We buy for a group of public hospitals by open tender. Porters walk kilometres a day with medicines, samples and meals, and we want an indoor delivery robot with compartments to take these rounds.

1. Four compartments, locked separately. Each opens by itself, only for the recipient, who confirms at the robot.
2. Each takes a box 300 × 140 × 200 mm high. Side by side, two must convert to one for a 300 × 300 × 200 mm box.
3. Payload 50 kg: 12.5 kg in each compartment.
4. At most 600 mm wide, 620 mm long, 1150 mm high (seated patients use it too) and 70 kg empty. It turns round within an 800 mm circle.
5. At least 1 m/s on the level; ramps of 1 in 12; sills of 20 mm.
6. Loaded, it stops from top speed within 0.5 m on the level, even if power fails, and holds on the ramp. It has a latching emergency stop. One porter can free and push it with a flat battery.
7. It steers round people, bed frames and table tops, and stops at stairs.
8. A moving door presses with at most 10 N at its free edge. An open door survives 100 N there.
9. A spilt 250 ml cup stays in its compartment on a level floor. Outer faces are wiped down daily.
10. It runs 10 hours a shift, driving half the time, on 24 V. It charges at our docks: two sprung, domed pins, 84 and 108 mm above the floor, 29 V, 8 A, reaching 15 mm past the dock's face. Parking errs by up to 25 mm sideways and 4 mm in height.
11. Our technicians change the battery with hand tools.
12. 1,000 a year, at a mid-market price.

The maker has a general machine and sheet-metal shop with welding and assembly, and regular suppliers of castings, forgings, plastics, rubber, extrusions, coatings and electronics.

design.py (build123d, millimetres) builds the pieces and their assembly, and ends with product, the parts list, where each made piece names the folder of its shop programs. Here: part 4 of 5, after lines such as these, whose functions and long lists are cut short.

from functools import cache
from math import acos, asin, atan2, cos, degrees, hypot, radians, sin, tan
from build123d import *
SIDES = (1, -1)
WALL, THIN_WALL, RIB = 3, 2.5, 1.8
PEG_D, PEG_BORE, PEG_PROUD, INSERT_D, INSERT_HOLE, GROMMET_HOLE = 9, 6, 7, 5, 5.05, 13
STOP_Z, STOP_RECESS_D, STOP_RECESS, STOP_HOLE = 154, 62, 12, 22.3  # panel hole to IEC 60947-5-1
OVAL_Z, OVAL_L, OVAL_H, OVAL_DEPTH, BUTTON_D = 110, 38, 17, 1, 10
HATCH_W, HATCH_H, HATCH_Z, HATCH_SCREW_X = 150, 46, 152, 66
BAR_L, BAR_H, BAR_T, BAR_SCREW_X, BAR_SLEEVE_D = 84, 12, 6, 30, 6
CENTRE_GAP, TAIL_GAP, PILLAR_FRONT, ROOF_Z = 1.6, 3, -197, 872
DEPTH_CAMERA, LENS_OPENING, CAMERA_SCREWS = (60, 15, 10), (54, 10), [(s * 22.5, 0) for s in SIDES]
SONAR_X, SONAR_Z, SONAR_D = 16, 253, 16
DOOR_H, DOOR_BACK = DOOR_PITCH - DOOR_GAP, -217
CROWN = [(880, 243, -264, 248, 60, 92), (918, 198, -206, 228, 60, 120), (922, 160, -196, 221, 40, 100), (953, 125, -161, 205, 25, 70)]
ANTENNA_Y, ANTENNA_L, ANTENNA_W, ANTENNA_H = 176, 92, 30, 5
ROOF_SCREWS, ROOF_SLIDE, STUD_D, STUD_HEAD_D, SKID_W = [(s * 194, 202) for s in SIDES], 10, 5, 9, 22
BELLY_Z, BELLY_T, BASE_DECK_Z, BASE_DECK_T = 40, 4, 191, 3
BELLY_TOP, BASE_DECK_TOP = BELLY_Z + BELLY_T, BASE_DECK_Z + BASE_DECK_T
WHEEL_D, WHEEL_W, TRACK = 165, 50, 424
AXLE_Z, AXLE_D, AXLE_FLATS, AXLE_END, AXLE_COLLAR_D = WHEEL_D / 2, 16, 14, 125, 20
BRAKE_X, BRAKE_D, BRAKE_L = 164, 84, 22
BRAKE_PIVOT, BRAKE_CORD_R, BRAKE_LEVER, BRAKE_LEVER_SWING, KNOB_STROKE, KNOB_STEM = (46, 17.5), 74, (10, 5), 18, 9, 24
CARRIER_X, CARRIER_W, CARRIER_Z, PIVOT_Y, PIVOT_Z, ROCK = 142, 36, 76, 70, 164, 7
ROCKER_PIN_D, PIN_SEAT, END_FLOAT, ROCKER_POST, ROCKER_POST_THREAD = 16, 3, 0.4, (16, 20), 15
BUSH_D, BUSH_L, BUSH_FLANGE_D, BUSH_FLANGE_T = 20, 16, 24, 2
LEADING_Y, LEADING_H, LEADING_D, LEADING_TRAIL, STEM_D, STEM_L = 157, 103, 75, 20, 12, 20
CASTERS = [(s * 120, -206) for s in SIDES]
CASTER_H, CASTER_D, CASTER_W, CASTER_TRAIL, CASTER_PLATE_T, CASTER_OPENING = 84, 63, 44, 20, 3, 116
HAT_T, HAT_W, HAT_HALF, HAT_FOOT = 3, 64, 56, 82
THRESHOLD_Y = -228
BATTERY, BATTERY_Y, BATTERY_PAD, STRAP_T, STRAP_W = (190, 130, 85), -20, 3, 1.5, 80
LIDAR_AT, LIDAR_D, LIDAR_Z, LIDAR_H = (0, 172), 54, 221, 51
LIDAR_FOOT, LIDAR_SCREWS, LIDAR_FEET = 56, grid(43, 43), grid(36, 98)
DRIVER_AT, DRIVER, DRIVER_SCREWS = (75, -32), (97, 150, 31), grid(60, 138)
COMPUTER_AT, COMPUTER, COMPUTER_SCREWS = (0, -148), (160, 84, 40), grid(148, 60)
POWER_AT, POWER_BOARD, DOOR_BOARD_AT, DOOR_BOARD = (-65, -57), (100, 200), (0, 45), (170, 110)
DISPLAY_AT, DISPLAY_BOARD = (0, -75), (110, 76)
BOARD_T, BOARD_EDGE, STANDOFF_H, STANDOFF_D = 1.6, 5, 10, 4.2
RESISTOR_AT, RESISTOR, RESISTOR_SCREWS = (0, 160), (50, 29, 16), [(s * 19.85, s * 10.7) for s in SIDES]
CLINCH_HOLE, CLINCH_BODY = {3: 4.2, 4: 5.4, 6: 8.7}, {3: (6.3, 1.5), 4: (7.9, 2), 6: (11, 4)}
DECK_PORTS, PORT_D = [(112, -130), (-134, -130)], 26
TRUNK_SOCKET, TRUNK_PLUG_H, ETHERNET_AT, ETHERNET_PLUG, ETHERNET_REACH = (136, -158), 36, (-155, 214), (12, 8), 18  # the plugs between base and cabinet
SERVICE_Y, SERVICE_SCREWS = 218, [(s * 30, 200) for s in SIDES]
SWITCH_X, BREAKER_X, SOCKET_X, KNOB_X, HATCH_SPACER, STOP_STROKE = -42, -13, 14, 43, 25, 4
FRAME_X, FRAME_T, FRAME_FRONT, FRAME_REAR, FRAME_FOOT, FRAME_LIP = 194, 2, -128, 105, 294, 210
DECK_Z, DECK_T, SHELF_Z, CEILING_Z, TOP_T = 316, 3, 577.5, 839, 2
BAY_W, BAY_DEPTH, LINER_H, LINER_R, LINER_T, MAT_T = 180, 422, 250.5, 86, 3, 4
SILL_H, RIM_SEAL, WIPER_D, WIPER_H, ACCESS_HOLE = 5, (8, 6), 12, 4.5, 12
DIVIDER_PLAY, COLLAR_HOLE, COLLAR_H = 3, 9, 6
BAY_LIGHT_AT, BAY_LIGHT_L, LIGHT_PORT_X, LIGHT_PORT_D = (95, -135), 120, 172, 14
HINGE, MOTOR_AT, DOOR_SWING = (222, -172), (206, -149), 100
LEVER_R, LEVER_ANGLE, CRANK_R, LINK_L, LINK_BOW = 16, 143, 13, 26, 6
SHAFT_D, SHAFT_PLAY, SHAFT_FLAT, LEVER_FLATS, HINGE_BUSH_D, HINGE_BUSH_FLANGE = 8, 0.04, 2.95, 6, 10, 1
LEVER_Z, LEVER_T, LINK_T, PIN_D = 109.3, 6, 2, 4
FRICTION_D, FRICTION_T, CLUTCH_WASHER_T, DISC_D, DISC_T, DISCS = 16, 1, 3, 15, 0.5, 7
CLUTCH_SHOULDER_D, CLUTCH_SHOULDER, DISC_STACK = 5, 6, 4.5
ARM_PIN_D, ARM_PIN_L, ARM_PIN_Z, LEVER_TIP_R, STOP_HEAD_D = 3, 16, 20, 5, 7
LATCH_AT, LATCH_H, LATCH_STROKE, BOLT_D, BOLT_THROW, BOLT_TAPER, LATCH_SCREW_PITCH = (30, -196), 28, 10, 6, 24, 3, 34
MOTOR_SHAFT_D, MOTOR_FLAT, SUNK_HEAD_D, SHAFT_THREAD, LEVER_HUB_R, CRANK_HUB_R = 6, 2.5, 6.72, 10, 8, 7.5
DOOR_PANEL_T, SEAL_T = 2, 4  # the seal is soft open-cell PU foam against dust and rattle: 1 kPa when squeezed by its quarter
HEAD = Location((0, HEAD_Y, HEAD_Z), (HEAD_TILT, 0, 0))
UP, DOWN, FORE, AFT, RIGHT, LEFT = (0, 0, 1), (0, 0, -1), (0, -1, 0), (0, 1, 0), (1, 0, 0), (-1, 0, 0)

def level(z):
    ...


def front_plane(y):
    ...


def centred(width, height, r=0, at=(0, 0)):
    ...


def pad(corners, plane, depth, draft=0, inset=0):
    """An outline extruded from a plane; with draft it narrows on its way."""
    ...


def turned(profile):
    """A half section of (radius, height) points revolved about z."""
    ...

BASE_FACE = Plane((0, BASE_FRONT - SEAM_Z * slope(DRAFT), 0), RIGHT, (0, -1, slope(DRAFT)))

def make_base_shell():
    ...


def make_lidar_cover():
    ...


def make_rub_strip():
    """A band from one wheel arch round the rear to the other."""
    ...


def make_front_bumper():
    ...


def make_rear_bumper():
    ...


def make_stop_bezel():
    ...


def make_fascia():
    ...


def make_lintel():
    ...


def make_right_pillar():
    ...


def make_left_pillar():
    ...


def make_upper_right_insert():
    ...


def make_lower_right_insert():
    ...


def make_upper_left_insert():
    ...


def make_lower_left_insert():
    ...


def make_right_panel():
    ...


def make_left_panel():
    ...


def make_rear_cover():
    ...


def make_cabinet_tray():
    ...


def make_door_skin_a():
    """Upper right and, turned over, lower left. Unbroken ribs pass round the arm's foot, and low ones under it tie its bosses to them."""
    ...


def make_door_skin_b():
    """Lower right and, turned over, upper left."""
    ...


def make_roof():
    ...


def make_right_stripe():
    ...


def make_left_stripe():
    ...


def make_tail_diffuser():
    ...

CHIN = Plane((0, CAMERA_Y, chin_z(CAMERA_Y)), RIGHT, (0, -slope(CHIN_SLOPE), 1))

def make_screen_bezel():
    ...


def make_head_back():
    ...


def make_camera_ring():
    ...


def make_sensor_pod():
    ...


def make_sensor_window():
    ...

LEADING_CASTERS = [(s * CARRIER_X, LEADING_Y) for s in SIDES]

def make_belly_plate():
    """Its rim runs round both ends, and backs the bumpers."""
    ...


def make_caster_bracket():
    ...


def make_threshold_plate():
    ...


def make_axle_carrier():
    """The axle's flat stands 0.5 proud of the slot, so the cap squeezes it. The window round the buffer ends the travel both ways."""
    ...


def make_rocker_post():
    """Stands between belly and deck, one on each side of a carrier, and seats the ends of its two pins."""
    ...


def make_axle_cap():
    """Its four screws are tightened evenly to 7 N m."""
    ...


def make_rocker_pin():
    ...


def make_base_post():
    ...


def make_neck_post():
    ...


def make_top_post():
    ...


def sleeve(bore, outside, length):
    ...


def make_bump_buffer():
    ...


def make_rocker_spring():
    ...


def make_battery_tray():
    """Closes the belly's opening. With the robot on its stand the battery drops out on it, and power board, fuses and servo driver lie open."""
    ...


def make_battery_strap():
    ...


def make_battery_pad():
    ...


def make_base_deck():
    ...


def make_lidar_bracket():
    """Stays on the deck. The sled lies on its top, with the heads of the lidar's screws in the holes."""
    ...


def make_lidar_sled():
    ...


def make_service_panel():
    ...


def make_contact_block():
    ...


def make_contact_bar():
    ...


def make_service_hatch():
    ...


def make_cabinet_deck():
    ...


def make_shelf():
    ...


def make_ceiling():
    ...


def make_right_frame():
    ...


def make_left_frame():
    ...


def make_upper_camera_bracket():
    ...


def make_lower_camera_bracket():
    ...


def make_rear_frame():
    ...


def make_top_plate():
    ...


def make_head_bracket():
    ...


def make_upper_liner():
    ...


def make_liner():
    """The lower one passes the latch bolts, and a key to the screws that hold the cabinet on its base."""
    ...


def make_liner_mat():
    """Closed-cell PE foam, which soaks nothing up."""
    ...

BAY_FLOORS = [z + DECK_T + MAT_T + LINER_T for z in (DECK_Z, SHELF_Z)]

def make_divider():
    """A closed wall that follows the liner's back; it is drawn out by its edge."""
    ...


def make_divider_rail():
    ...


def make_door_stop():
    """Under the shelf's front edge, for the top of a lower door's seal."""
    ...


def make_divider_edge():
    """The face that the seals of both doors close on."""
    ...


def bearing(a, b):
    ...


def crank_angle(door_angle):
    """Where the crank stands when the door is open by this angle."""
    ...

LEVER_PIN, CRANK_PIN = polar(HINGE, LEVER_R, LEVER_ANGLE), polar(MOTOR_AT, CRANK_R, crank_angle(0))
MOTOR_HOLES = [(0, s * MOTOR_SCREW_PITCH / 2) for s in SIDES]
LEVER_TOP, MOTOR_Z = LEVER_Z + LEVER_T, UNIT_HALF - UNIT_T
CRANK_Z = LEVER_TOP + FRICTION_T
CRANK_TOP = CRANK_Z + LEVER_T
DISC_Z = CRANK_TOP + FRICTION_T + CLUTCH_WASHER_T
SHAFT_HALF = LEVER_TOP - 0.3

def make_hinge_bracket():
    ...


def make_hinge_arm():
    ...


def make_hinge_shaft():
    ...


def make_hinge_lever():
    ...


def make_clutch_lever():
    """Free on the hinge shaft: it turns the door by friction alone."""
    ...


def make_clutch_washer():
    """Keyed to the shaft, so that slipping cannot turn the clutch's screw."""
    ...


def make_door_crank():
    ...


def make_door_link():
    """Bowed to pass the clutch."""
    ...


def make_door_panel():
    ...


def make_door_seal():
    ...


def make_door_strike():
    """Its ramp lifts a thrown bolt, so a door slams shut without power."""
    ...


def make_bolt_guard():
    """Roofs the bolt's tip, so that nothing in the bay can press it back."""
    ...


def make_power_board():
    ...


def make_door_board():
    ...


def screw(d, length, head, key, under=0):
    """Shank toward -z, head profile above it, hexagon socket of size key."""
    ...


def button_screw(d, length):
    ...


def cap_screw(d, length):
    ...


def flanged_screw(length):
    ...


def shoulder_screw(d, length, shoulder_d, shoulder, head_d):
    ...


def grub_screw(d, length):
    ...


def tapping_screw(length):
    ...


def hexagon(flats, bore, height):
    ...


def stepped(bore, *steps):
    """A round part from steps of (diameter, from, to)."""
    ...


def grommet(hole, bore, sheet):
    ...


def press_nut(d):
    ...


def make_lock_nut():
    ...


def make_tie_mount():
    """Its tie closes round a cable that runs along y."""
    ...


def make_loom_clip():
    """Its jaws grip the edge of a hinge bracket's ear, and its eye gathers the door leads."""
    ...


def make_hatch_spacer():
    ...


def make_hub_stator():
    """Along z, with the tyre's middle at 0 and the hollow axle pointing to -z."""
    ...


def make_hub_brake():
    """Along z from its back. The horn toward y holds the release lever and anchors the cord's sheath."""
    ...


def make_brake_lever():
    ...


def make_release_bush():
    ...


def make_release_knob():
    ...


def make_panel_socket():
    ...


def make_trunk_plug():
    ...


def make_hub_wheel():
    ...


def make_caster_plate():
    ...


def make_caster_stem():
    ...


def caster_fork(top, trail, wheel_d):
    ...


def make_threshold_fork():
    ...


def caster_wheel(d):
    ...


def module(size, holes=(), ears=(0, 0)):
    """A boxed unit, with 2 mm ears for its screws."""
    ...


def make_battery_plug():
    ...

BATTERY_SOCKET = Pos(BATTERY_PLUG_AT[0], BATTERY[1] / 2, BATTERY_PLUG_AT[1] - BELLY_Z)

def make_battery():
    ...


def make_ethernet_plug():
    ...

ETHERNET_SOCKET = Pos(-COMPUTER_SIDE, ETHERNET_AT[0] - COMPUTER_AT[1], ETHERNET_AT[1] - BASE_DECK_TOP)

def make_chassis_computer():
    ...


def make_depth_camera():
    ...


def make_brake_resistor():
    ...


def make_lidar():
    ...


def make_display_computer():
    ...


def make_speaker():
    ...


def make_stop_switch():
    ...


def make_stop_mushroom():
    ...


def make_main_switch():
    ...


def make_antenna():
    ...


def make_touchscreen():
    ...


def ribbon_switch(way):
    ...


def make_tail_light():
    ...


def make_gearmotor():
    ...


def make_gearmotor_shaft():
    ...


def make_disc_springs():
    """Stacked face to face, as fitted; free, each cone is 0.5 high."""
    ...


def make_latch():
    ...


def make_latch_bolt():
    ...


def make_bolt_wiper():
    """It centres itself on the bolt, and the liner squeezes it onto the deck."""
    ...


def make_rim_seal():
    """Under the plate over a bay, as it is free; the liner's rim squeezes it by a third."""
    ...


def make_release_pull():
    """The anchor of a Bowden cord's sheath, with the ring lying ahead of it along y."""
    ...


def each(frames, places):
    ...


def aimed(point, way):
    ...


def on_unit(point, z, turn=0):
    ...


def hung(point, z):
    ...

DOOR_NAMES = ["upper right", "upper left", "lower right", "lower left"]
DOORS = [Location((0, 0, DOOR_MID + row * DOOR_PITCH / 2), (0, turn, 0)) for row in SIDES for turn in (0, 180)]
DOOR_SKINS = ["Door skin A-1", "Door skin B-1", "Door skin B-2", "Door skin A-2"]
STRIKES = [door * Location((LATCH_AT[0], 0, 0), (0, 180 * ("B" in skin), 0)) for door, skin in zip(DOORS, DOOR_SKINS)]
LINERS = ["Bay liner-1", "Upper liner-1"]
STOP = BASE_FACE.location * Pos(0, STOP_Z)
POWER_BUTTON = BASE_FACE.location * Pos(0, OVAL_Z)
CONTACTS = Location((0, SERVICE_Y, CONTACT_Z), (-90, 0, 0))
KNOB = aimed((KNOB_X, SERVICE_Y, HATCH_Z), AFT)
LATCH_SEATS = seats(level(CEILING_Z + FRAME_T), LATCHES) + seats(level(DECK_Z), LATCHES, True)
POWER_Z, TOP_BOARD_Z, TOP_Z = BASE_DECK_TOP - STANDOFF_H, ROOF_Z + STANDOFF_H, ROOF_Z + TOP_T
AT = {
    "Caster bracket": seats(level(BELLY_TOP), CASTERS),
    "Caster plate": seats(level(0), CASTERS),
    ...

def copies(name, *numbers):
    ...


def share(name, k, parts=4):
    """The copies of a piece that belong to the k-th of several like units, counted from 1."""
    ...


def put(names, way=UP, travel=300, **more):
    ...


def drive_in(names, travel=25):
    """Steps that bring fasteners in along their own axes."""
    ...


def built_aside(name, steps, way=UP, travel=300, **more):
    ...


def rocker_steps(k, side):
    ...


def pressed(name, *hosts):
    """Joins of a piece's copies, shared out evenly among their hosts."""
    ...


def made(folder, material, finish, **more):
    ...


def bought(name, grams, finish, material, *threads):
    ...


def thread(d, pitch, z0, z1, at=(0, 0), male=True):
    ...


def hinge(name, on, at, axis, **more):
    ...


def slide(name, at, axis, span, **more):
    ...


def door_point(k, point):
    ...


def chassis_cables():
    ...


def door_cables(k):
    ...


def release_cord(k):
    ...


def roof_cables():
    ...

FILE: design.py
if __name__ == "__main__":
    m3x6, m3x8, m4x6, m4x8, m4x10, m6x12, m6x16 = [button_screw(*size) for size in ((3, 6), (3, 8), (4, 6), (4, 8), (4, 10), (6, 12), (6, 16))]
    tapping, skin_a, skin_b, twin_wheel = tapping_screw(12), make_door_skin_a(), make_door_skin_b(), caster_wheel(CASTER_D)
    m3_nut, m4_nut, m6_nut = [press_nut(d) for d in CLINCH_HOLE]
    insert, tie_mount, here = stepped(4, (INSERT_D, -6, 0)), make_tie_mount(), Location()

    def at(places, piece):
        return [place * piece for place in (AT[places] if isinstance(places, str) else places)]

    assembly = Compound(children=[
        Pos(0, 0, BELLY_Z) * make_belly_plate(),  # Belly plate-1
        *at("Caster bracket", make_caster_bracket()),  # Caster bracket
        *at("Caster plate", make_caster_plate()),  # Caster plate
        *at("Caster fork", caster_fork(CASTER_H - CASTER_PLATE_T, CASTER_TRAIL, CASTER_D)),  # Caster fork
        *at("Caster wheel", twin_wheel),  # Caster wheel
        Pos(0, 0, CASTER_H + HAT_T) * make_threshold_plate(),  # Threshold plate-1
        Pos(0, THRESHOLD_Y, HAT_T) * make_threshold_fork(),  # Threshold fork-1
        Pos(0, THRESHOLD_Y, HAT_T + CASTER_D / 2) * twin_wheel,  # Threshold wheel-1
        *at("Caster screw", m6x12),  # Caster screw
        *at("Bracket screw", m6x12),  # Bracket screw
        *at("Caster nut", m6_nut),  # Caster nut
        *at("Threshold nut", m6_nut),  # Threshold nut
        *at("Hub motor stator", make_hub_stator()),  # Hub motor stator
        *at("Hub motor stator", make_hub_wheel()),  # Hub motor wheel
        *at("Hub motor brake", make_hub_brake()),  # Hub motor brake
        *at("Hub motor brake", make_brake_lever()),  # Brake lever
        *at("Axle carrier", make_axle_carrier()),  # Axle carrier
        *at("Axle cap", make_axle_cap()),  # Axle cap
        *at("Cap screw", cap_screw(6, 20)),  # Cap screw
        *at("Rocker bush", stepped(ROCKER_PIN_D + 0.03, (BUSH_D, BUSH_FLANGE_T - BUSH_L, 0), (BUSH_FLANGE_D, 0, BUSH_FLANGE_T))),  # Rocker bush
        *at("Rocker pin", make_rocker_pin()),  # Rocker pin
        *at("Bump buffer", make_bump_buffer()),  # Bump buffer
        *at("Rocker spring", make_rocker_spring()),  # Rocker spring
        *at("Rocker post", make_rocker_post()),  # Rocker post
        *at("Rocker screw", button_screw(8, 25)),  # Rocker screw
        *at("Post screw", button_screw(8, 16)),  # Post screw
        *at("Leading caster stem", make_caster_stem()),  # Leading caster stem
        *at("Leading caster stem", caster_fork(LEADING_H - 6, LEADING_TRAIL, LEADING_D)),  # Leading caster fork
        *at("Leading caster wheel", caster_wheel(LEADING_D)),  # Leading caster wheel
        *at("Base post", make_base_post()),  # Base post
        *at("Belly screw", m6x16),  # Belly screw
        *at("Neck screw", m6x12),  # Neck screw
        *at("Post stud", grub_screw(6, 25)),  # Post stud
        *at("Neck post", make_neck_post()),  # Neck post
        Pos(0, BATTERY_Y, BELLY_Z - STRAP_T) * make_battery_tray(),  # Battery tray-1
        Pos(0, BATTERY_Y, BELLY_Z) * make_battery(),  # Battery-1
        Pos(0, BATTERY_Y, BELLY_Z) * BATTERY_SOCKET * make_battery_plug(),  # Battery plug-1
        Pos(0, BATTERY_Y, BELLY_Z + BATTERY[2]) * make_battery_pad(),  # Battery pad-1
        Pos(0, BATTERY_Y, BELLY_Z) * make_battery_strap(),  # Battery strap-1
        *at("Strap nut", m4_nut),  # Strap nut
        *at("Strap screw", m4x6),  # Strap screw
        *at("Battery screw", m4x6),  # Battery screw
        here * make_service_panel(),  # Service panel-1
        *at("Service nut", m4_nut),  # Service nut
        *at("Service screw", m4x6),  # Service screw
        Location((SWITCH_X, SERVICE_Y, HATCH_Z), (-90, 0, 0)) * make_main_switch(),  # Main switch-1
        aimed((BREAKER_X, SERVICE_Y, HATCH_Z), AFT) * stepped(0, (10.5, -34, -11), (12, -11, 0), (17, 0, 2), (7, 2, 9)),  # Breaker-1
        aimed((SOCKET_X, SERVICE_Y, HATCH_Z), AFT) * make_panel_socket(),  # Charging socket-1
        KNOB * make_release_bush(),  # Release bush-1
        KNOB * make_release_knob(),  # Release knob-1
        *at("Panel nut", hexagon(18, 12, 6)),  # Panel nut
        *at("Hatch spacer", make_hatch_spacer()),  # Hatch spacer
        Location((0, SERVICE_Y + HATCH_SPACER, HATCH_Z), (-90, 0, 0)) * make_service_hatch(),  # Service hatch-1
        *at("Hatch screw", stepped(0, (4, -8, 0), (12, 0, 5))),  # Hatch screw
        CONTACTS * make_contact_block(),  # Contact block-1
        *at("Contact bar", make_contact_bar()),  # Contact bar
        *at("Terminal screw", m4x8),  # Terminal screw
        *at("Terminal sleeve", sleeve(4.3, BAR_SLEEVE_D, THIN_WALL)),  # Terminal sleeve
        *at("Block screw", m4x8),  # Block screw
        Pos(0, 0, BASE_DECK_Z) * make_base_deck(),  # Base deck-1
        *at("Deck nut", m4_nut),  # Deck nut
        *at("Deck grommet", grommet(PORT_D, PORT_D - 4, BASE_DECK_T)),  # Deck grommet
        Pos(*LIDAR_AT, BASE_DECK_TOP) * make_lidar_bracket(),  # Lidar bracket-1
        *at("Sled nut", m4_nut),  # Sled nut
        here * make_lidar_sled(),  # Lidar sled-1
        here * make_lidar_cover(),  # Lidar cover-1
        *at("Sled screw", m4x10),  # Sled screw
        Pos(*LIDAR_AT, LIDAR_Z) * make_lidar(),  # Lidar-1
        *at("Lidar screw", m3x6),  # Lidar screw
        hung(DRIVER_AT, BASE_DECK_Z) * module(DRIVER, DRIVER_SCREWS, (0, 12)),  # Servo driver-1
        *at("Driver screw", m4x8),  # Driver screw
        hung(RESISTOR_AT, BASE_DECK_Z) * make_brake_resistor(),  # Brake resistor-1
        *at("Resistor nut", m3_nut),  # Resistor nut
        *at("Resistor screw", m3x8),  # Resistor screw
        *at("Deck tie", tie_mount),  # Deck tie
        Pos(*COMPUTER_AT, BASE_DECK_TOP) * make_chassis_computer(),  # Chassis computer-1
        Pos(*COMPUTER_AT, BASE_DECK_TOP) * ETHERNET_SOCKET * make_ethernet_plug(),  # Ethernet plug-1
        Pos(*TRUNK_SOCKET, BASE_DECK_TOP) * make_panel_socket(),  # Trunk socket-1
        Pos(*TRUNK_SOCKET, BASE_DECK_TOP) * make_trunk_plug(),  # Trunk plug-1
        *at("Module screw", m4x8),  # Module screw
        hung(POWER_AT, POWER_Z) * make_power_board(),  # Power board-1
        *at("Standoff", sleeve(3, STANDOFF_D, STANDOFF_H)),  # Standoff
        *at("Board screw", m3x6),  # Board screw
        here * make_base_shell(),  # Base shell-1
        *at("Shell screw", m4x10),  # Shell screw
        here * make_rub_strip(),  # Rub strip-1
        here * ribbon_switch(-1),  # Front ribbon switch-1
        here * ribbon_switch(1),  # Rear ribbon switch-1
        here * make_front_bumper(),  # Front bumper-1
        here * make_rear_bumper(),  # Rear bumper-1
        STOP * make_stop_bezel(),  # Stop bezel-1
        STOP * Pos(0, 0, -STOP_RECESS) * make_stop_switch(),  # Emergency stop switch-1
        STOP * Pos(0, 0, -STOP_RECESS) * make_stop_mushroom(),  # Emergency stop button-1
        STOP * Pos(0, 0, -STOP_RECESS - 7) * hexagon(27, 22, 5),  # Stop nut-1
        POWER_BUTTON * Pos(0, 0, -OVAL_DEPTH) * stepped(0, (8, -20, -10), (BUTTON_D, -10, 0), (13, 0, 1.5), (8, 1.5, 2.2)),  # Power button-1
        POWER_BUTTON * Pos(0, 0, -WALL - 5) * hexagon(16, BUTTON_D, 5),  # Button nut-1
        Pos(0, 0, DECK_Z) * make_cabinet_deck(),  # Cabinet deck-1
        *at("Deck screw", m6x12),  # Deck screw
        here * make_fascia(),  # Fascia-1
        *at("Ultrasonic sensor", turned([(0, -10), (SONAR_D / 2 + 1, -10), (SONAR_D / 2 + 1, 6), (SONAR_D / 2, 7), (0, 7)])),  # Ultrasonic sensor
        here * make_lintel(),  # Lintel-1
        *at("Trim screw", tapping),  # Trim screw
        here * make_cabinet_tray(),  # Cabinet tray-1
        *at("Tray screw", m4x8),  # Tray screw
        here * make_right_frame(),  # Right frame-1
        here * make_left_frame(),  # Left frame-1
        here * make_rear_frame(),  # Rear frame-1
        Pos(0, 0, SHELF_Z) * make_shelf(),  # Shelf-1
        Pos(0, 0, CEILING_Z) * make_ceiling(),  # Ceiling-1
        *at("Frame screw", m4x8),  # Frame screw
        *at("Ceiling screw", m4x6),  # Ceiling screw
        *at("Cabinet nut", m4_nut),  # Cabinet nut
        *at("Shelf nut", m4_nut),  # Shelf nut
        *at("Cover nut", m4_nut),  # Cover nut
        *at("Frame tie", tie_mount),  # Frame tie
        *at("Pillar grommet", grommet(GROMMET_HOLE, PEG_D - 0.4, FRAME_T)),  # Pillar grommet
        *at(LATCH_SEATS, make_latch()),  # Latch solenoid
        *at(LATCH_SEATS, make_latch_bolt()),  # Latch bolt
        *at("Release pull", make_release_pull()),  # Release pull
        *at("Upper latch screw", m3x6),  # Upper latch screw
        *at("Lower latch screw", m3x8),  # Lower latch screw
        *at("Latch nut", m3_nut),  # Latch nut
        *at("Liner mat", make_liner_mat()),  # Liner mat
        Pos(0, 0, BAY_FLOORS[0] - LINER_T) * make_liner(),  # Bay liner-1
        Pos(0, 0, BAY_FLOORS[1] - LINER_T) * make_upper_liner(),  # Upper liner-1
        *at("Rim seal", make_rim_seal()),  # Rim seal
        *at("Mat sleeve", sleeve(4.3, 8, MAT_T)),  # Mat sleeve
        *at("Liner screw", flanged_screw(12)),  # Liner screw
        *at("Bolt collar", stepped(BOLT_D + 1.8, (COLLAR_HOLE - 0.1, -LINER_T, 0), (11, 0, COLLAR_H))),  # Bolt collar
        *at("Bolt wiper", make_bolt_wiper()),  # Bolt wiper
        *at("Liner plug", stepped(0, (ACCESS_HOLE + 0.6, -LINER_T, 0), (17, 0, 1.5))),  # Liner plug
        *at("Divider rail", make_divider_rail()),  # Divider rail
        *at("Divider", make_divider()),  # Divider
        *at("Divider edge", make_divider_edge()),  # Divider edge
        *at("Door stop", make_door_stop()),  # Door stop
        *at("Bay light", pad(centred(BAY_LIGHT_L, 10, 1), level(0), 3)),  # Bay light
        *at([DOORS[0], DOORS[3]], skin_a),  # Door skin A
        *at([DOORS[1], DOORS[2]], skin_b),  # Door skin B
        *at(each(DOORS, [front_plane(DOOR_BACK + DOOR_PANEL_T).location]), make_door_panel()),  # Door panel
        *at(each(DOORS, [front_plane(DOOR_BACK + DOOR_PANEL_T + SEAL_T).location]), make_door_seal()),  # Door seal
        *at(STRIKES, make_door_strike()),  # Door strike
        *at(STRIKES, make_bolt_guard()),  # Bolt guard
        *at("Strike screw", tapping_screw(16)),  # Strike screw
        *at("Lining screw", tapping),  # Lining screw
        *at(DOORS, make_hinge_arm()),  # Hinge arm
        *at("Arm insert", insert),  # Arm insert
        *at("Arm screw", m4x10),  # Arm screw
        *at("Arm pin", sleeve(1.8, ARM_PIN_D, ARM_PIN_L)),  # Arm pin
        *at(DOORS, make_hinge_bracket()),  # Hinge bracket
        *at("Unit nut", m4_nut),  # Unit nut
        *at("Unit screw", m4x8),  # Unit screw
        *at("Stop screw", cap_screw(4, 10)),  # Stop screw
        *at("Stop screw nut", make_lock_nut()),  # Stop screw nut
        *at("Loom clip", make_loom_clip()),  # Loom clip
        *at("Hinge bush", stepped(SHAFT_D + 0.04, (HINGE_BUSH_D, -5, 0), (15, 0, HINGE_BUSH_FLANGE))),  # Hinge bush
        *at(each(DOORS, [on_unit(HINGE, -SHAFT_HALF, LEVER_ANGLE)]), make_hinge_shaft()),  # Hinge shaft
        *at("Hinge lever", make_hinge_lever()),  # Hinge lever
        *at("Friction washer", sleeve(SHAFT_D + 0.2, FRICTION_D, FRICTION_T)),  # Friction washer
        *at(each(DOORS, [on_unit(HINGE, CRANK_Z, LEVER_ANGLE)]), make_clutch_lever()),  # Clutch lever
        *at(each(DOORS, [on_unit(HINGE, CRANK_TOP + FRICTION_T, LEVER_ANGLE)]), make_clutch_washer()),  # Clutch washer
        *at(each(DOORS, [on_unit(HINGE, DISC_Z)]), make_disc_springs()),  # Disc spring stack
        *at("Lever screw", flanged_screw(8)),  # Lever screw
        *at("Clutch screw", shoulder_screw(4, 6, CLUTCH_SHOULDER_D, CLUTCH_SHOULDER, 9)),  # Clutch screw
        *at(each(DOORS, [on_unit(MOTOR_AT, MOTOR_Z)]), make_gearmotor()),  # Door gearmotor
        *at(each(DOORS, [on_unit(MOTOR_AT, MOTOR_Z, crank_angle(0) + 180)]), make_gearmotor_shaft()),  # Door gearmotor shaft

        *at("Motor screw", screw(3, 8, [(SUNK_HEAD_D / 2, 0)], 2, -1.86)),  # Motor screw
        *at(each(DOORS, [on_unit(MOTOR_AT, CRANK_Z, crank_angle(0))]), make_door_crank()),  # Door crank
        *at("Crank set screw", grub_screw(3, 5)),  # Crank set screw
        *at(each(DOORS, [on_unit(LEVER_PIN, CRANK_TOP + 0.2, bearing(LEVER_PIN, CRANK_PIN))]), make_door_link()),  # Door link
        *at("Link pin", shoulder_screw(3, 5, PIN_D, LINK_T + 0.4, 7)),  # Link pin
        *at("End switch", stepped(0, (4, -26, -20), (5, -20, 0))),  # End switch
        *at("End switch nut", hexagon(8, 5, 2.7)),  # End switch nut
        here * make_right_panel(),  # Right side panel-1
        here * make_left_panel(),  # Left side panel-1
        *at("Ceiling nut", m4_nut),  # Ceiling nut
        *at("Side panel screw", m4x8),  # Side panel screw
        here * make_rear_cover(),  # Rear cover-1
        *at("Cover screw", m4x8),  # Cover screw
        here * make_right_pillar(),  # Right pillar-1
        here * make_left_pillar(),  # Left pillar-1
        here * make_upper_right_insert(),  # Upper right window-1
        here * make_lower_right_insert(),  # Lower right window-1
        here * make_upper_left_insert(),  # Upper left window-1
        here * make_lower_left_insert(),  # Lower left window-1
        *at("Pillar insert", insert),  # Pillar insert
        *at("Roof insert", insert),  # Roof insert
        *at("Pillar screw", m4x8),  # Pillar screw
        *at("Top post", make_top_post()),  # Top post
        *at("Top screw", m6x12),  # Top screw
        Pos(0, 0, ROOF_Z) * make_top_plate(),  # Top plate-1
        *at("Top grommet", grommet(PORT_D, PORT_D - 4, TOP_T)),  # Top grommet
        *at("Light grommet", grommet(LIGHT_PORT_D, LIGHT_PORT_D - 4, FRAME_T)),  # Light grommet
        here * make_tail_light(),  # Tail light-1
        here * make_tail_diffuser(),  # Tail diffuser-1
        Pos(*DOOR_BOARD_AT, TOP_BOARD_Z) * make_door_board(),  # Door board-1
        Pos(*DISPLAY_AT, TOP_BOARD_Z) * make_display_computer(),  # Display computer-1
        *at("Speaker", make_speaker()),  # Speaker
        *at("Speaker nut", stepped(3, (CLINCH_HOLE[3], -0.9, 0), (6.3, 0, 1.5))),  # Speaker nut
        *at("Speaker screw", m3x6),  # Speaker screw
        here * make_roof(),  # Roof-1
        *at("Roof stud", shoulder_screw(4, 6, STUD_D, 2.5, STUD_HEAD_D)),  # Roof stud
        *at("Roof screw", m4x8),  # Roof screw
        here * make_right_stripe(),  # Right light stripe-1
        here * make_left_stripe(),  # Left light stripe-1
        *at("Stripe lamp", stepped(0, (13, 0, 3))),  # Stripe lamp
        Pos(0, ANTENNA_Y, CROWN[-1][0]) * make_antenna(),  # Antenna-1
        HEAD * make_screen_bezel(),  # Screen bezel-1
        HEAD * make_touchscreen(),  # Touchscreen-1
        HEAD * CHIN.location * make_camera_ring(),  # Camera ring-1
        HEAD * CHIN.location * turned([(0, -11), (5.5, -11), (5.5, -5), (6, -5), (6, 3), (9, 3), (9, 4), (5, 5.5), (0, 6)]),  # Camera-1
        here * make_head_bracket(),  # Head bracket-1
        HEAD * make_head_back(),  # Head back-1
        *at("Head screw", tapping_screw(9.5)),  # Head screw
        *at("Head nut", m4_nut),  # Head nut
        *at("Head foot screw", m4x10),  # Head foot screw
        here * make_sensor_pod(),  # Sensor pod-1
        *at("Sensor window", make_sensor_window()),  # Sensor window
        *at("Depth camera", make_depth_camera()),  # Depth camera
        here * make_upper_camera_bracket(),  # Upper camera bracket-1
        here * make_lower_camera_bracket(),  # Lower camera bracket-1
        *at("Camera screw", m3x6),  # Camera screw
        *at("Camera foot screw", m4x6),  # Camera foot screw
        *at("Pod screw", tapping),  # Pod screw
    ])

    WHITE, BLUE, DEEP_BLUE, GREY = "#e2e0de plastic", "#7f8df4 plastic", "#4f60d4 plastic", "#b4b4b4 plastic"
    STRUCTURAL = "structural steel S355"
    STEEL, SHEET, TEMPERED, ALLOY, ALLOY_SHEET = "mild steel S235", "steel DC01", "alloy steel 42CrMo4", "aluminium 6061-T6", "aluminium 5052-H32"
    HUB_MOTOR = "hub servo motor 6.5 inch 24 V 200 W, 7 N m, with 1024-line encoder, two sealed bearings and spring-applied brake 6 N m with release lever"
    BRAKE_RELEASE = "twin Bowden control, pull knob with twist lock, M12 bush, with NC switch 24 V 3 A"
    CASTER, RIGID_CASTER = "twin-wheel swivel caster 63 mm, 50 kg, ball race, PU tread", "twin-wheel rigid caster 63 mm, 50 kg, PU tread"
    LEADING_CASTER = "twin-wheel swivel caster 75 mm, 70 kg, ball race, PU tread, M12 stem with thread lock"
    GEARMOTOR = "planetary gear motor 25 mm 24 V 6 W, 280:1, 1.6 N m, 6 mm shaft in ball bearings, with Hall encoder and suppression capacitors"
    LATCH = "solenoid bolt 24 V 8 W, 10 mm stroke, 2 N spring return, with state switch and manual release"
    STOP_UNIT, PANEL_SOCKET = "emergency stop switch 22 mm, 2 NC, latching, twist release", "panel socket M12, T-coded, 12 A"
    UNITS, WHEELS = list(enumerate(DOOR_NAMES, 1)), [(1, "right"), (2, "left")]
    BRACKETS, PILLARS = copies("Hinge bracket", 1, 2, 3, 4), ["Right pillar-1", "Left pillar-1"]
    CRANK_SWING = round(crank_angle(0) - crank_angle(DOOR_SWING))

    product = {
        "name": "Four-bay indoor delivery robot",
        "yearly": 1000,
        "pieces": {
            "Belly plate": made("belly_plate", STRUCTURAL, "black paint"),
            "Caster bracket": made("caster_bracket", STEEL, "zinc steel"),
            "Threshold plate": made("threshold_plate", STEEL, "zinc steel"),
            "Axle carrier": made("axle_carrier", ALLOY, "aluminium"),
            "Axle cap": made("axle_cap", STEEL, "zinc steel"),
            "Rocker post": made("rocker_post", ALLOY, "aluminium"),
            "Rocker pin": made("rocker_pin", "hardened shaft steel", "steel"),
            "Bump buffer": made("bump_buffer", "rubber NR", "black rubber"),
            "Rocker spring": made("rocker_spring", "foam", "#d9c27a foam"),
            "Base post": made("base_post", ALLOY, "aluminium"),
            "Neck post": made("neck_post", ALLOY, "black anodised aluminium"),
            "Top post": made("top_post", ALLOY, "aluminium"),
            "Battery tray": made("battery_tray", SHEET, "zinc steel"),
            "Battery strap": made("battery_strap", SHEET, "zinc steel"),
            "Battery pad": made("battery_pad", "foam", "black foam"),
            "Service panel": made("service_panel", SHEET, "zinc steel"),
            "Service hatch": made("service_hatch", "ABS", WHITE),
            "Contact block": made("contact_block", "PC-ABS V0", "black plastic"),
            "Contact bar": made("contact_bar", "brass C360", "nickel"),
            "Base deck": made("base_deck", ALLOY_SHEET, "aluminium"),
            "Lidar bracket": made("lidar_bracket", SHEET, "zinc steel"),
            "Lidar sled": made("lidar_sled", SHEET, "zinc steel"),
            "Lidar cover": made("lidar_cover", "ABS", WHITE),
            "Power board": made("power_board", "FR4", "green plastic"),
            "Door board": made("door_board", "FR4", "green plastic"),
            "Base shell": made("base_shell", "ABS", WHITE),
            "Rub strip": made("rub_strip", "ABS", WHITE),
            "Front bumper": made("front_bumper", "rubber EPDM", "black rubber"),
            "Rear bumper": made("rear_bumper", "rubber EPDM", "black rubber"),
            "Stop bezel": made("stop_bezel", "ABS", WHITE),
            "Cabinet deck": made("cabinet_deck", STRUCTURAL, "zinc steel"),
            "Fascia": made("fascia", "ABS", WHITE),
            "Lintel": made("lintel", "ABS", WHITE),
            "Cabinet tray": made("cabinet_tray", "ABS", WHITE),
            "Right frame": made("right_frame", SHEET, "zinc steel"),
            "Left frame": made("left_frame", SHEET, "zinc steel"),
            "Rear frame": made("rear_frame", SHEET, "zinc steel"),
            "Upper camera bracket": made("upper_camera_bracket", SHEET, "zinc steel"),
            "Lower camera bracket": made("lower_camera_bracket", SHEET, "zinc steel"),
            "Shelf": made("shelf", STEEL, "white paint"),
            "Ceiling": made("ceiling", SHEET, "white paint"),
            "Liner mat": made("liner_mat", "foam", "black foam"),
            "Bay liner": made("liner", "ABS", "white plastic"),
            "Upper liner": made("upper_liner", "ABS", "white plastic"),
            "Divider rail": made("divider_rail", "PVC", "white plastic"),
            "Divider": made("divider", "ABS", "white plastic"),
            "Divider edge": made("divider_edge", "PVC", "white plastic"),
            "Door stop": made("door_stop", "PVC", "white plastic"),
            "Door skin A": made("door_skin_a", "ABS", WHITE),
            "Door skin B": made("door_skin_b", "ABS", WHITE),
            "Door panel": made("door_panel", "ABS", "white plastic"),
            "Door seal": made("door_seal", "foam", "black foam"),
            "Door strike": made("door_strike", SHEET, "zinc steel"),
            "Bolt guard": made("bolt_guard", SHEET, "zinc steel"),
            "Hinge arm": made("hinge_arm", "aluminium 6063-T6", "aluminium"),
            "Hinge bracket": made("hinge_bracket", STEEL, "zinc steel"),
            "Hinge shaft": made("hinge_shaft", TEMPERED, "blackened steel"),
            "Hinge lever": made("hinge_lever", TEMPERED, "zinc steel"),
            "Clutch lever": made("clutch_lever", STEEL, "zinc steel"),
            "Clutch washer": made("clutch_washer", SHEET, "zinc steel"),
            "Door crank": made("door_crank", STEEL, "zinc steel"),
            "Door link": made("door_link", "phosphor bronze", "bronze"),
            "Right side panel": made("right_panel", "ABS", BLUE),
            "Left side panel": made("left_panel", "ABS", BLUE),
            "Rear cover": made("rear_cover", "ABS", WHITE),
            "Right pillar": made("right_pillar", "ABS", WHITE),
            "Left pillar": made("left_pillar", "ABS", WHITE),
            "Upper right window": made("upper_right_insert", "acrylic", DEEP_BLUE),
            "Lower right window": made("lower_right_insert", "acrylic", DEEP_BLUE),
            "Upper left window": made("upper_left_insert", "acrylic", DEEP_BLUE),
            "Lower left window": made("lower_left_insert", "acrylic", DEEP_BLUE),
            "Top plate": made("top_plate", ALLOY_SHEET, "aluminium"),
            "Tail diffuser": made("tail_diffuser", "PC", BLUE),
            "Roof": made("roof", "ABS", WHITE),
            "Right light stripe": made("right_stripe", "acrylic", BLUE),
            "Left light stripe": made("left_stripe", "acrylic", BLUE),
            "Screen bezel": made("screen_bezel", "ABS", WHITE),
            "Camera ring": made("camera_ring", ALLOY, "black anodised aluminium"),
            "Head bracket": made("head_bracket", SHEET, "zinc steel"),
            "Head back": made("head_back", "ABS", WHITE),
            "Sensor pod": made("sensor_pod", "ABS", WHITE),
            "Sensor window": made("sensor_window", "acrylic", "black plastic"),
            "Hub motor stator": bought(HUB_MOTOR, 1500, "steel", "steel"),
            "Hub motor wheel": bought(HUB_MOTOR, 1500, "black rubber", "aluminium"),
            "Hub motor brake": bought(HUB_MOTOR, 750, "blackened steel", "steel"),
            "Brake lever": bought(HUB_MOTOR, 13, "zinc steel", "steel"),
            "Release bush": bought(BRAKE_RELEASE, 18, "zinc steel", "steel", thread(12, 1, 0, -11)),
            "Release knob": bought(BRAKE_RELEASE, 12, "yellow plastic", "PA6"),
            "Leading caster stem": bought(LEADING_CASTER, 110, "zinc steel", "steel", thread(STEM_D, 1.75, LEADING_H, LEADING_H + STEM_L)),
            "Leading caster fork": bought(LEADING_CASTER, 150, "black paint", "steel"),
            "Leading caster wheel": bought(LEADING_CASTER, 150, "black plastic", "PA6"),
            "Caster plate": bought(CASTER, 130, "zinc steel", "steel"),
            "Caster fork": bought(CASTER, 110, "black paint", "steel"),
            "Caster wheel": bought(CASTER, 110, "black plastic", "PA6"),
            "Threshold fork": bought(RIGID_CASTER, 170, "black paint", "steel"),
            "Threshold wheel": bought(RIGID_CASTER, 110, "black plastic", "PA6"),
            "Rocker bush": bought("flanged sintered bronze bush 16 x 20 x 16", 15, "bronze", "sintered bronze"),
            "Battery": bought("lithium battery pack 24 V 25 Ah, 7S5P of 21700 cells, with protection circuit (BMS), thermistor and CAN port", 3600, "#2468c8 plastic", "ABS"),
            "Battery plug": bought("plug XT60, 60 A", 4, "yellow plastic", "PA6"),
            "Brake resistor": bought("wire-wound resistor 10 ohm in an aluminium case, size HS50", 32, "gold", "aluminium"),
            "Terminal sleeve": bought("brass spacer sleeve 6 x 4.3 x 2.5", 0.3, "brass", "brass"),
            "Mat sleeve": bought("steel spacer sleeve 8 x 4.3 x 4", 1.1, "zinc steel", "steel"),
            "Arm pin": bought("slotted spring pin 3 x 16 to ISO 8752", 0.6, "blackened steel", "steel"),
            "Loom clip": bought("edge clip for 4 mm sheet, with cable tie", 0.5, "black plastic", "PA6"),
            **dict.fromkeys(("Deck tie", "Frame tie"), bought("adhesive tie mount 19 x 19, with cable tie", 1.3, "black plastic", "PA6")),
            "Main switch": {"bought": "SWITCH rocker"},
            "Breaker": bought("thermal circuit breaker 25 A, M12 bush", 20, "black plastic", "PA6", thread(12, 1, 0, -11)),
            "Charging socket": bought(PANEL_SOCKET, 10, "nickel", "brass", thread(12, 1, 0, -11)),
            "Trunk socket": bought(PANEL_SOCKET, 10, "nickel", "brass", thread(12, 1, 0, -11), thread(12, 1, 2, 8)),
            "Trunk plug": bought("cable plug M12, T-coded, 12 A", 14, "black plastic", "PA6", thread(12, 1, 2, 8, male=False)),
            "Ethernet plug": bought("plug RJ45 with boot", 3, "blue plastic", "PC"),
            "Hatch spacer": bought("hexagon spacer M4 x 25, male and female", 8, "brass", "brass", thread(4, 0.7, 0, -6),
                                   thread(4, 0.7, HATCH_SPACER, 6, male=False)),
            "Hatch screw": bought("captive knurled thumb screw M4 x 8", 5, "stainless steel", "stainless steel", thread(4, 0.7, 0, -8)),
            "Deck grommet": bought("cable grommet 26 x 22 for 3 mm sheet", 2, "black rubber", "rubber"),
            "Top grommet": bought("cable grommet 26 x 22 for 2 mm sheet", 2, "black rubber", "rubber"),
            "Light grommet": bought("cable grommet 14 x 10 for 2 mm sheet", 1, "black rubber", "rubber"),
            "Pillar grommet": bought("peg grommet 13 x 8.6 for 2 mm sheet", 1, "black rubber", "rubber"),
            "Roof stud": bought("shoulder screw 5 x 2.5, M4, with thread lock", 2, "steel", "steel", thread(4, 0.7, 0, -6)),
            "Lidar": bought("lidar scanner 360 degrees, 40 m, 5 V 2 W", 110, "black plastic", "PC",
                            *[thread(3, 0.5, 0, 6, hole, False) for hole in LIDAR_SCREWS]),
            "Servo driver": bought("dual hub servo driver 24 V, 2 x 15 A, CAN", 430, "black anodised aluminium", "aluminium"),
            "Chassis computer": bought("fanless navigation computer with inertial unit, 12 V 8 W", 480, "dark grey paint", "aluminium"),
            "Display computer": bought("display computer board with WLAN, 4G and audio amplifier, 12 V 5 W", 95, "green plastic", "FR4"),
            "Front ribbon switch": bought("ribbon switch 10 x 4 x 690, 24 V, with 8k2 end resistor", 20, "yellow plastic", "TPE"),
            "Rear ribbon switch": bought("ribbon switch 10 x 4 x 630, 24 V, with 8k2 end resistor", 18, "yellow plastic", "TPE"),
            "Emergency stop switch": bought(STOP_UNIT, 35, GREY, "PA6", thread(22, 1, 0, -14)),
            "Emergency stop button": bought(STOP_UNIT, 10, "#b3141c plastic", "PA6"),
            "Stop nut": bought("ring nut M22 x 1", 3, "black plastic", "PA6", thread(22, 1, 5, 0, male=False)),
            "Power button": bought("piezo power button M10, 24 V", 6, WHITE, "aluminium", thread(BUTTON_D, 0.75, 0, -10)),
            "Ultrasonic sensor": bought("ultrasonic transducer 16 mm, 40 kHz, 5 V, in its sleeve", 6, "black plastic", "ABS"),
            "Latch solenoid": bought(LATCH, 55, "zinc steel", "steel"),
            "Latch bolt": bought(LATCH, 9, "steel", "steel"),
            "Release pull": bought("Bowden release 2 mm with pull ring and adhesive anchor", 8, "red plastic", "PA6"),
            "Bolt collar": bought("shoulder bushing 11 x 6 for a 9 mm hole", 0.4, "white plastic", "ABS"),
            "Bolt wiper": bought("rod wiper 6 x 12 x 4.5, EPDM, low friction", 0.4, "black rubber", "rubber EPDM"),
            "Liner plug": bought("sealing plug for a 12 mm hole, silicone", 0.8, "white rubber", "silicone"),
            "Liner screw": bought("flanged sealing screw M4 x 12 with an O-ring under its head", 1.7, "stainless steel", "stainless steel", thread(4, 0.7, 0, -12)),
            "Rim seal": bought("self-adhesive closed-cell EPDM foam tape 8 x 6, 1140 long", 7, "black foam", "foam"),
            "Friction washer": bought("friction washer 16 x 8.2 x 1, organic lining", 0.3, "#4a3b30 plastic", "phenolic"),
            "Disc spring stack": bought("seven disc springs 15 x 5.2 x 0.5 to EN 16983, in series, free height 7", 4.3, "blackened steel", "spring steel"),
            "Bay light": bought("LED bar 24 V 1 W, 120 mm, with diffuser", 6, "white plastic", "PC"),
            "Hinge bush": bought("flanged polymer bush 8 x 10 x 6", 0.5, "dark grey plastic", "PA6"),
            "Door gearmotor": bought(GEARMOTOR, 105, "steel", "steel", *[thread(3, 0.5, 0, -5, hole, False) for hole in MOTOR_HOLES]),
            "Door gearmotor shaft": bought(GEARMOTOR, 2, "steel", "steel"),
            "Lever screw": bought("flanged button head screw M4 x 8 to ISO 7380-2, with thread lock", 1.4, "steel", "steel", thread(4, 0.7, 0, -8)),
            "Clutch screw": bought("shoulder screw 5 x 6, M4, with thread lock", 2.5, "steel", "steel", thread(4, 0.7, 0, -6)),
            "Link pin": bought("shoulder screw 4 x 2.4, M3, with thread lock", 1, "steel", "steel", thread(3, 0.5, 0, -5)),
            "End switch": bought("inductive proximity sensor M5, 1.5 mm, 24 V, NPN", 4, "stainless steel", "stainless steel", thread(5, 0.5, 0, -20)),
            "Tail light": bought("side-bending LED strip 24 V 3 W, 4 mm", 12, "white plastic", "PVC"),
            "Stripe lamp": bought("LED spot module 24 V 0.3 W", 1, "white plastic", "PC"),
            "Speaker": bought("speaker 52 mm, 8 ohm 15 W", 110, "black paint", "steel"),
            "Antenna": bought("low-profile 4G and WLAN antenna, M12 stud", 40, WHITE, "ABS", thread(12, 1, 0, -12)),
            "Touchscreen": bought("touchscreen 10.1 inch, 1280 x 800, with cover glass, 12 V 3 W", 420, "#3c3c3e plastic", "glass"),
            "Camera": bought("fisheye USB camera 1280 x 720, M12 barrel, 5 V", 8, "#1a1a22 plastic", "aluminium", thread(12, 0.5, 3, -5)),
            "Depth camera": bought("depth camera module 72 x 50 degrees, USB, 5 V 1.5 W", 18, "black plastic", "aluminium",
                                   *[thread(3, 0.5, DEPTH_CAMERA[2], DEPTH_CAMERA[2] - 5, hole, False) for hole in CAMERA_SCREWS]),
            **{name: {"bought": size} for size, names in {
                "ISO7380 M3x6": ["Lidar screw", "Board screw", "Speaker screw", "Upper latch screw", "Camera screw"],
                "ISO7380 M3x8": ["Lower latch screw", "Resistor screw"],
                "ISO7380 M4x6": ["Service screw", "Strap screw", "Battery screw", "Ceiling screw", "Camera foot screw"],
                "ISO7380 M4x8": ["Terminal screw", "Block screw", "Module screw", "Driver screw", "Tray screw", "Frame screw", "Unit screw",
                                 "Cover screw", "Side panel screw", "Pillar screw", "Roof screw"],
                "ISO7380 M4x10": ["Shell screw", "Head foot screw", "Sled screw", "Arm screw"],
                "ISO7380 M6x12": ["Caster screw", "Bracket screw", "Neck screw", "Deck screw", "Top screw"],
                "ISO7380 M6x16": ["Belly screw"],
                "ISO7380 M8x16": ["Post screw"],
                "ISO7380 M8x25": ["Rocker screw"],
                "ISO4762 M4x10": ["Stop screw"],
                "ISO10511 M4": ["Stop screw nut"],
                "ISO4762 M6x20": ["Cap screw"],
                "ISO10642 M3x8": ["Motor screw"],
                "TAPPING 3.5x9.5": ["Head screw"],
                "TAPPING 3.5x12": ["Trim screw", "Lining screw", "Pod screw"],
                "TAPPING 3.5x16": ["Strike screw"],
                "ISO4026 M3x5": ["Crank set screw"],
                "ISO4026 M6x25": ["Post stud"],
                "ISO4035 M5x0.5": ["End switch nut"],
                "ISO4035 M10x0.75": ["Button nut"],
                "ISO4035 M12x1": ["Panel nut"],
                # The cabinet deck takes hardened press nuts, for sheet up to 90 HRB
                "CLINCH M3": ["Speaker nut", "Latch nut", "Resistor nut"],
                "CLINCH M4": ["Deck nut", "Strap nut", "Service nut", "Cabinet nut", "Shelf nut", "Ceiling nut", "Cover nut", "Unit nut", "Head nut", "Sled nut"],
                "CLINCH M6": ["Caster nut", "Threshold nut"],
                "STANDOFF M3x10": ["Standoff"],
                "INSERT M4x6": ["Pillar insert", "Roof insert", "Arm insert"],
            }.items() for name in names},
        },
        "bodies": {
            "chassis": ["Belly plate-1"],
            **{f"{side} suspension": [copy for name in ("Axle carrier", "Axle cap", "Cap screw", "Rocker bush", "Hub motor stator", "Hub motor brake",
                                                        "Leading caster stem") for copy in share(name, k, 2)] for k, side in WHEELS},
            **{f"{side} wheel": copies("Hub motor wheel", k) for k, side in WHEELS},
            **{f"{side} brake lever": copies("Brake lever", k) for k, side in WHEELS},
            "brake release": ["Release knob-1"],
            **{f"caster {k} swivel": copies("Caster fork", k) for k, _ in WHEELS},
            **{f"caster {k} wheel": copies("Caster wheel", k) for k, _ in WHEELS},
            **{f"caster {k + 2} swivel": copies("Leading caster fork", k) for k, _ in WHEELS},
            **{f"caster {k + 2} wheel": copies("Leading caster wheel", k) for k, _ in WHEELS},
            "threshold wheel": ["Threshold wheel-1"],
            # A door and its clutch lever count as one body, as they are below the slip torque
            **{f"{door} door": [DOOR_SKINS[k - 1], share("Link pin", k)[0], *[copy for name in (
                "Door panel", "Door seal", "Door strike", "Bolt guard", "Strike screw", "Lining screw", "Hinge arm", "Arm insert", "Arm screw", "Arm pin",
                "Hinge shaft", "Hinge lever", "Lever screw", "Friction washer", "Clutch lever", "Clutch washer", "Disc spring stack", "Clutch screw")
                for copy in share(name, k)]] for k, door in UNITS},
            **{f"{door} crank": [f"Door crank-{k}", f"Door gearmotor shaft-{k}", f"Crank set screw-{k}", share("Link pin", k)[1]] for k, door in UNITS},
            **{f"{door} link": copies("Door link", k) for k, door in UNITS},
            **{f"{door} bolt": copies("Latch bolt", k) for k, door in UNITS},
            **{f"divider {k}": [f"Divider-{k}", f"Divider edge-{k}"] for k in (1, 2)},
            "stop button": ["Emergency stop button-1"],
        },
        "joins": [
            *pressed("Rocker bush", *copies("Axle carrier")),
            *[join for name in ("Bump buffer", "Rocker spring") for join in pressed(name, *copies("Rocker pin", 2, 4))],
            *pressed("Hinge bush", *BRACKETS), *pressed("Unit nut", *BRACKETS),
            *[join for name in ("Hinge shaft", "Hinge arm") for join in pressed("Arm pin", *copies(name, 1, 2, 3, 4))],
            *pressed("Caster nut", *copies("Caster bracket")), *pressed("Latch nut", "Ceiling-1", "Cabinet deck-1"),
            *[join for name, sheet in (
                ("Threshold nut", "Threshold plate"), ("Strap nut", "Battery strap"), ("Service nut", "Service panel"), ("Deck nut", "Base deck"),
                ("Resistor nut", "Base deck"), ("Cabinet nut", "Cabinet deck"), ("Shelf nut", "Shelf"), ("Ceiling nut", "Ceiling"), ("Cover nut", "Rear frame"),
                ("Speaker nut", "Top plate"), ("Head nut", "Head bracket"), ("Sled nut", "Lidar bracket")) for join in pressed(name, f"{sheet}-1")],
            *[[copy, "Base deck-1" if k < 8 else "Top plate-1", "press"] for k, copy in enumerate(copies("Standoff"))],
            *pressed("Battery plug", "Battery-1"),  # both poles, held by their sprung contacts
            *pressed("Main switch", "Service panel-1"),  # it snaps in by its own spring tabs
            *pressed("Ethernet plug", "Chassis computer-1"),  # held by its own latch
            *pressed("Pillar grommet", *PILLARS), *pressed("Liner plug", LINERS[0]),
            # Melted in; their knurls are drawn at the size of the hole
            *pressed("Pillar insert", *PILLARS), *pressed("Roof insert", "Roof-1"), *pressed("Arm insert", *DOOR_SKINS),
            *[[clip, f"Hinge bracket-{k}", "clamp"] for k, _ in UNITS for clip in share("Loom clip", k)],
            # Cemented
            *[[copy, "Base shell-1", "glue"] for copy in ("Front bumper-1", "Rear bumper-1", "Stop bezel-1")],
            *[[f"Divider edge-{k}", f"Divider-{k}", "glue"] for k in (1, 2)],
            *[[copy, "Fascia-1", "glue"] for copy in copies("Ultrasonic sensor")],
            *[[f"{row} {side} window-1", f"{side.title()} pillar-1", "glue"] for row in ("Upper", "Lower") for _, side in WHEELS],
            ["Camera ring-1", "Screen bezel-1", "glue"],
            *[[copy, LINERS[0], "glue"] for copy in copies("Bolt collar")],
            # Held by double-sided tape or their own adhesive backing
            ["Battery pad-1", "Battery-1", "glue"],
            *[[copy, "Base shell-1", "glue"] for name in ("Rub strip", "Front ribbon switch", "Rear ribbon switch") for copy in copies(name)],
            *[[copy, "Base deck-1", "glue"] for copy in copies("Deck tie")],
            *[[copy, f"{side.title()} frame-1", "glue"] for k, side in WHEELS for copy in share("Frame tie", k, 2)],
            *[[copy, "Shelf-1", "glue"] for copy in copies("Door stop")],
            *[[rail, bed, "glue"] for rail, bed in zip(copies("Divider rail"), (LINERS[0], "Shelf-1", LINERS[1], "Ceiling-1"))],
            *[[copy, plate, "glue"] for k, plate in ((1, "Shelf-1"), (2, "Ceiling-1")) for copy in share("Bay light", k, 2) + copies("Rim seal", k)],
            *[[f"Door seal-{k}", f"Door panel-{k}", "glue"] for k, _ in UNITS],
            ["Tail light-1", "Top plate-1", "glue"],
            ["Tail diffuser-1", "Top plate-1", "glue"],
            *[[copy, "Roof-1", "glue"] for copy in ("Right light stripe-1", "Left light stripe-1", *copies("Stripe lamp"))],
            ["Touchscreen-1", "Screen bezel-1", "glue"],
            *[[copy, host, "glue"] for copy, host in zip(copies("Sensor window"), ("Sensor pod-1", "Rear cover-1", "Rear cover-1"))],
            ["Depth camera-1", "Sensor pod-1", "glue"],
            *[[copy, "Rear frame-1", "glue"] for copy in copies("Release pull")],
        ],
        "joints": [
            *[hinge(f"{side} suspension", "chassis", (s * CARRIER_X, PIVOT_Y, PIVOT_Z), RIGHT, range=[-ROCK, ROCK]) for s, (_, side) in zip(SIDES, WHEELS)],
            *[hinge(f"{side} wheel", f"{side} suspension", (s * TRACK / 2, 0, AXLE_Z), LEFT) for s, (_, side) in zip(SIDES, WHEELS)],
            *[hinge(f"caster {k} swivel", "chassis", (x, y, CASTER_H - 9), UP) for k, (x, y) in enumerate(CASTERS, 1)],
            *[hinge(f"caster {k} wheel", f"caster {k} swivel", (x, y - CASTER_TRAIL, CASTER_D / 2), LEFT) for k, (x, y) in enumerate(CASTERS, 1)],
            *[hinge(f"caster {k + 2} swivel", f"{side} suspension", (x, y, LEADING_H - 12), UP) for (k, side), (x, y) in zip(WHEELS, LEADING_CASTERS)],
            *[hinge(f"caster {k} wheel", f"caster {k} swivel", (x, y - LEADING_TRAIL, LEADING_D / 2), LEFT) for k, (x, y) in enumerate(LEADING_CASTERS, 3)],
            hinge("threshold wheel", "chassis", (0, THRESHOLD_Y, HAT_T + CASTER_D / 2), LEFT),
            *[slide(f"{door} bolt", LATCH_SEATS[k - 1].position, UP if k < 3 else DOWN, [0, LATCH_STROKE]) for k, door in UNITS],
            *[hinge(f"{door} crank", "chassis", door_point(k, MOTOR_AT), DOWN if k % 2 else UP, range=[0, CRANK_SWING],
                    after={f"{door} bolt": LATCH_STROKE}) for k, door in UNITS],
            *[hinge(f"{door} link", f"{door} crank", door_point(k, CRANK_PIN), UP) for k, door in UNITS],
            *[hinge(f"{door} door", "chassis", door_point(k, HINGE), UP if k % 2 else DOWN, range=[0, DOOR_SWING], after={f"{door} bolt": LATCH_STROKE})
              for k, door in UNITS],
            *[slide(f"divider {k}", (0, 0, BAY_FLOORS[k - 1]), FORE, [0, BAY_DEPTH], comes_out=True,
                    after={f"{row} {side} {part}": end for part, end in (("bolt", LATCH_STROKE), ("crank", CRANK_SWING)) for _, side in WHEELS})
                        for k, row in ((1, "lower"), (2, "upper"))],
            # It latches when pushed; the twist that frees it is left out
            slide("stop button", STOP.position, -BASE_FACE.z_dir, [0, STOP_STROKE], holds_by=["Emergency stop switch-1", "Emergency stop button-1"]),
            # Pulled, it frees both brakes without power; the twist that locks it there is left out
            slide("brake release", KNOB.position, AFT, [0, KNOB_STROKE], holds_by=["Release bush-1", "Release knob-1"]),
            *[hinge(f"{side} brake lever", f"{side} suspension", (s * (BRAKE_X + BRAKE_PIVOT[1]), 0, AXLE_Z + BRAKE_PIVOT[0]), (0, -s, 0),
                    range=[0, BRAKE_LEVER_SWING]) for s, (_, side) in zip(SIDES, WHEELS)],
        ],
        "couples": [{"follows": f"{side} brake lever", "drive": "brake release", "ratio": BRAKE_LEVER_SWING / KNOB_STROKE, "cable": True} for _, side in WHEELS],
        "loops": [{"between": [f"{door} link", f"{door} door"], "at": door_point(k, LEVER_PIN), "axis": UP} for k, door in UNITS],
        "stops": [
            *[{"joint": f"{side} suspension", "at": s * ROCK, "between": [f"Axle carrier-{k}", f"Bump buffer-{k}"]} for k, side in WHEELS for s in SIDES],
            *[{"joint": f"{door} bolt", "at": end, "between": [f"Latch bolt-{k}", f"Latch solenoid-{k}"]} for k, door in UNITS for end in (0, LATCH_STROKE)],
            *[{"joint": f"{door} door", "at": DOOR_SWING, "between": [f"Hinge lever-{2 * k}", f"Stop screw-{2 * k}"]} for k, door in UNITS],
            *[{"joint": "stop button", "at": end, "between": ["Emergency stop button-1", "Emergency stop switch-1"]} for end in (0, STOP_STROKE)],
            *[{"joint": "brake release", "at": end, "between": ["Release knob-1", "Release bush-1"]} for end in (0, KNOB_STROKE)],
        ],
        "rolls": {"along": AFT, "wheels": [*[[f"{side} wheel", f"Hub motor wheel-{k}"] for k, side in WHEELS],
                                           *[[f"caster {k} wheel", f"Caster wheel-{k}"] for k, _ in WHEELS],
                                           *[[f"caster {k + 2} wheel", f"Leading caster wheel-{k}"] for k, _ in WHEELS]]},
        "drives": [
            *[{"joint": f"{side} wheel", "by": [f"Hub motor stator-{k}", f"Hub motor wheel-{k}"], "rated": 7, "peak": 15, "speed": 695, "brake": True}
              for k, side in WHEELS],  # 1 m/s; the servo driver also limits the motors' braking to 6 N m each
            # The door board's current limit sets the cranks' peak; whatever they give, a door gets no more than its clutch's 1.2 N m
            *[{"joint": f"{door} crank", "by": [f"Door gearmotor-{k}", f"Door gearmotor shaft-{k}"], "rated": 1.6, "peak": 1.9, "speed": 90}
              for k, door in UNITS],
            *[{"joint": f"{door} bolt", "by": [f"Latch solenoid-{k}", f"Latch bolt-{k}"], "rated": 5, "peak": 10, "speed": 60} for k, door in UNITS],
        ],
        "tools": [{"on": liner, "at": [0, 0, z + SILL_H], "payload_kg": 25} for liner, z in zip(LINERS, BAY_FLOORS)],
        "carries": [{"on": [liner], "newtons": 245} for liner in LINERS],
        # Rails: battery 24 V 25 Ah through the 25 A breaker; drive rail 24 V 25 A through two stop relays in series, precharged through a switch and 22 ohm;
        # door rail 24 V 3 A from the drive rail; logic rail 24 V 5 A through the main switch and the power button's latch on the power board;
        # 12 V 2 A and 5 V 1 A from the power board's converters; charge input 29 V 8 A from contacts or socket, through a 15 A fuse.
        # Hub motors and their encoders: servo driver, by the cable from each hollow axle. It and the battery's BMS lie on the chassis computer's CAN.
        # Wheel brakes, 24 V 11 W to lift and 2.8 W to stay open at half duty: an output of the power board each, by their own leads.
        # The knob behind the hatch frees them by hand, with or without power; while it is out, its switch breaks stop channel B.
        # Stop button: two channels, each with its own contact, cable and plug. A feeds the feed relay and the right brake, B the main relay, the precharge
        # and the left brake. Either cuts wheels, door motors and latches; the controller drops the other too, and won't start again if they disagreed.
        # Ribbon switches: an input of the power board's controller each. A hit or a broken lead latches a stop; once reset, the robot may only back off.
        # That controller also reads battery, drive rail, both stop channels, dock, socket and power button, and has a serial line to the chassis computer.
        # Door gearmotors and their encoders, end switches, latches and their state switches, bay lights: one channel of the door board each, by their own leads.
        # Stripe lamps and tail light: door board. Lidar, ultrasonic sensors and the two depth cameras ahead (floor, drops, table tops): chassis computer.
        # Screen, the door side's cameras, speakers and antenna: display computer, which has Ethernet to the chassis computer and RS-485 to the door board. There is no fan.
        "cables": [*chassis_cables(), *[lead for k, _ in UNITS for lead in door_cables(k)], *roof_cables(), *[release_cord(k) for k, _ in UNITS]],
        # Cables have no steps of their own: each is laid and tied as its ends go in
        "order": [
            put("Belly plate"),
            *[step for k, _ in WHEELS for step in built_aside(f"caster {k}", [
                put([f"Caster bracket-{k}"]), *drive_in(share("Caster nut", k, 2)),
                put([f"Caster {part}-{k}" for part in ("plate", "fork", "wheel")], DOWN), *drive_in(share("Caster screw", k, 3), 100)])],
            *drive_in(copies("Bracket screw")[:8], 80),
            *built_aside("threshold", [put("Threshold plate"), *drive_in("Threshold nut"), put(["Threshold fork-1", "Threshold wheel-1"], DOWN),
                                       *drive_in(share("Caster screw", 3, 3), 100)]),
            *drive_in(share("Bracket screw", 3, 3), 100),
            put("Base post"), *drive_in("Belly screw"),
            *[step for k, side in WHEELS for step in rocker_steps(k, side)], *drive_in(share("Post screw", 1, 2)),
            *built_aside("service", [put("Service panel"), *drive_in("Service nut"), put(["Main switch-1", "Breaker-1", "Charging socket-1"], AFT),
                                     put(["Release bush-1", "Release knob-1"], AFT), *drive_in(copies("Panel nut", 1, 2, 3), 50), *drive_in("Hatch spacer")]),
            *drive_in("Service screw"),
            *built_aside("base deck", [
                put("Base deck"), *drive_in(copies("Deck nut") + copies("Resistor nut")), put(copies("Standoff")[:8]), put("Deck grommet"),
                put("Trunk socket"), *drive_in(["Panel nut-4"]), put("Deck tie", DOWN), put(copies("Neck post", 5, 6)), *drive_in("Neck screw"),
                put(["Servo driver-1", "Power board-1", "Brake resistor-1"], DOWN),
                *drive_in(copies("Driver screw") + copies("Resistor screw") + copies("Board screw")[:8])]),
            *drive_in(share("Post screw", 2, 2)), *drive_in("Post stud", 40), put(copies("Neck post", 1, 2, 3, 4)),
            *built_aside("lidar bracket", [put("Lidar bracket"), *drive_in("Sled nut")]),
            put("Chassis computer"), *drive_in("Module screw"),
            *built_aside("base shell", [
                put("Base shell"), put(["Stop bezel-1", "Power button-1"], BASE_FACE.z_dir),
                put(["Emergency stop switch-1", "Emergency stop button-1"], BASE_FACE.z_dir), put(["Stop nut-1", "Button nut-1"], -BASE_FACE.z_dir, 60)]),
            *drive_in("Shell screw", 70), put("Rub strip"),
            put("Front ribbon switch", FORE), put("Front bumper", FORE), put("Rear ribbon switch", AFT), put("Rear bumper", AFT),
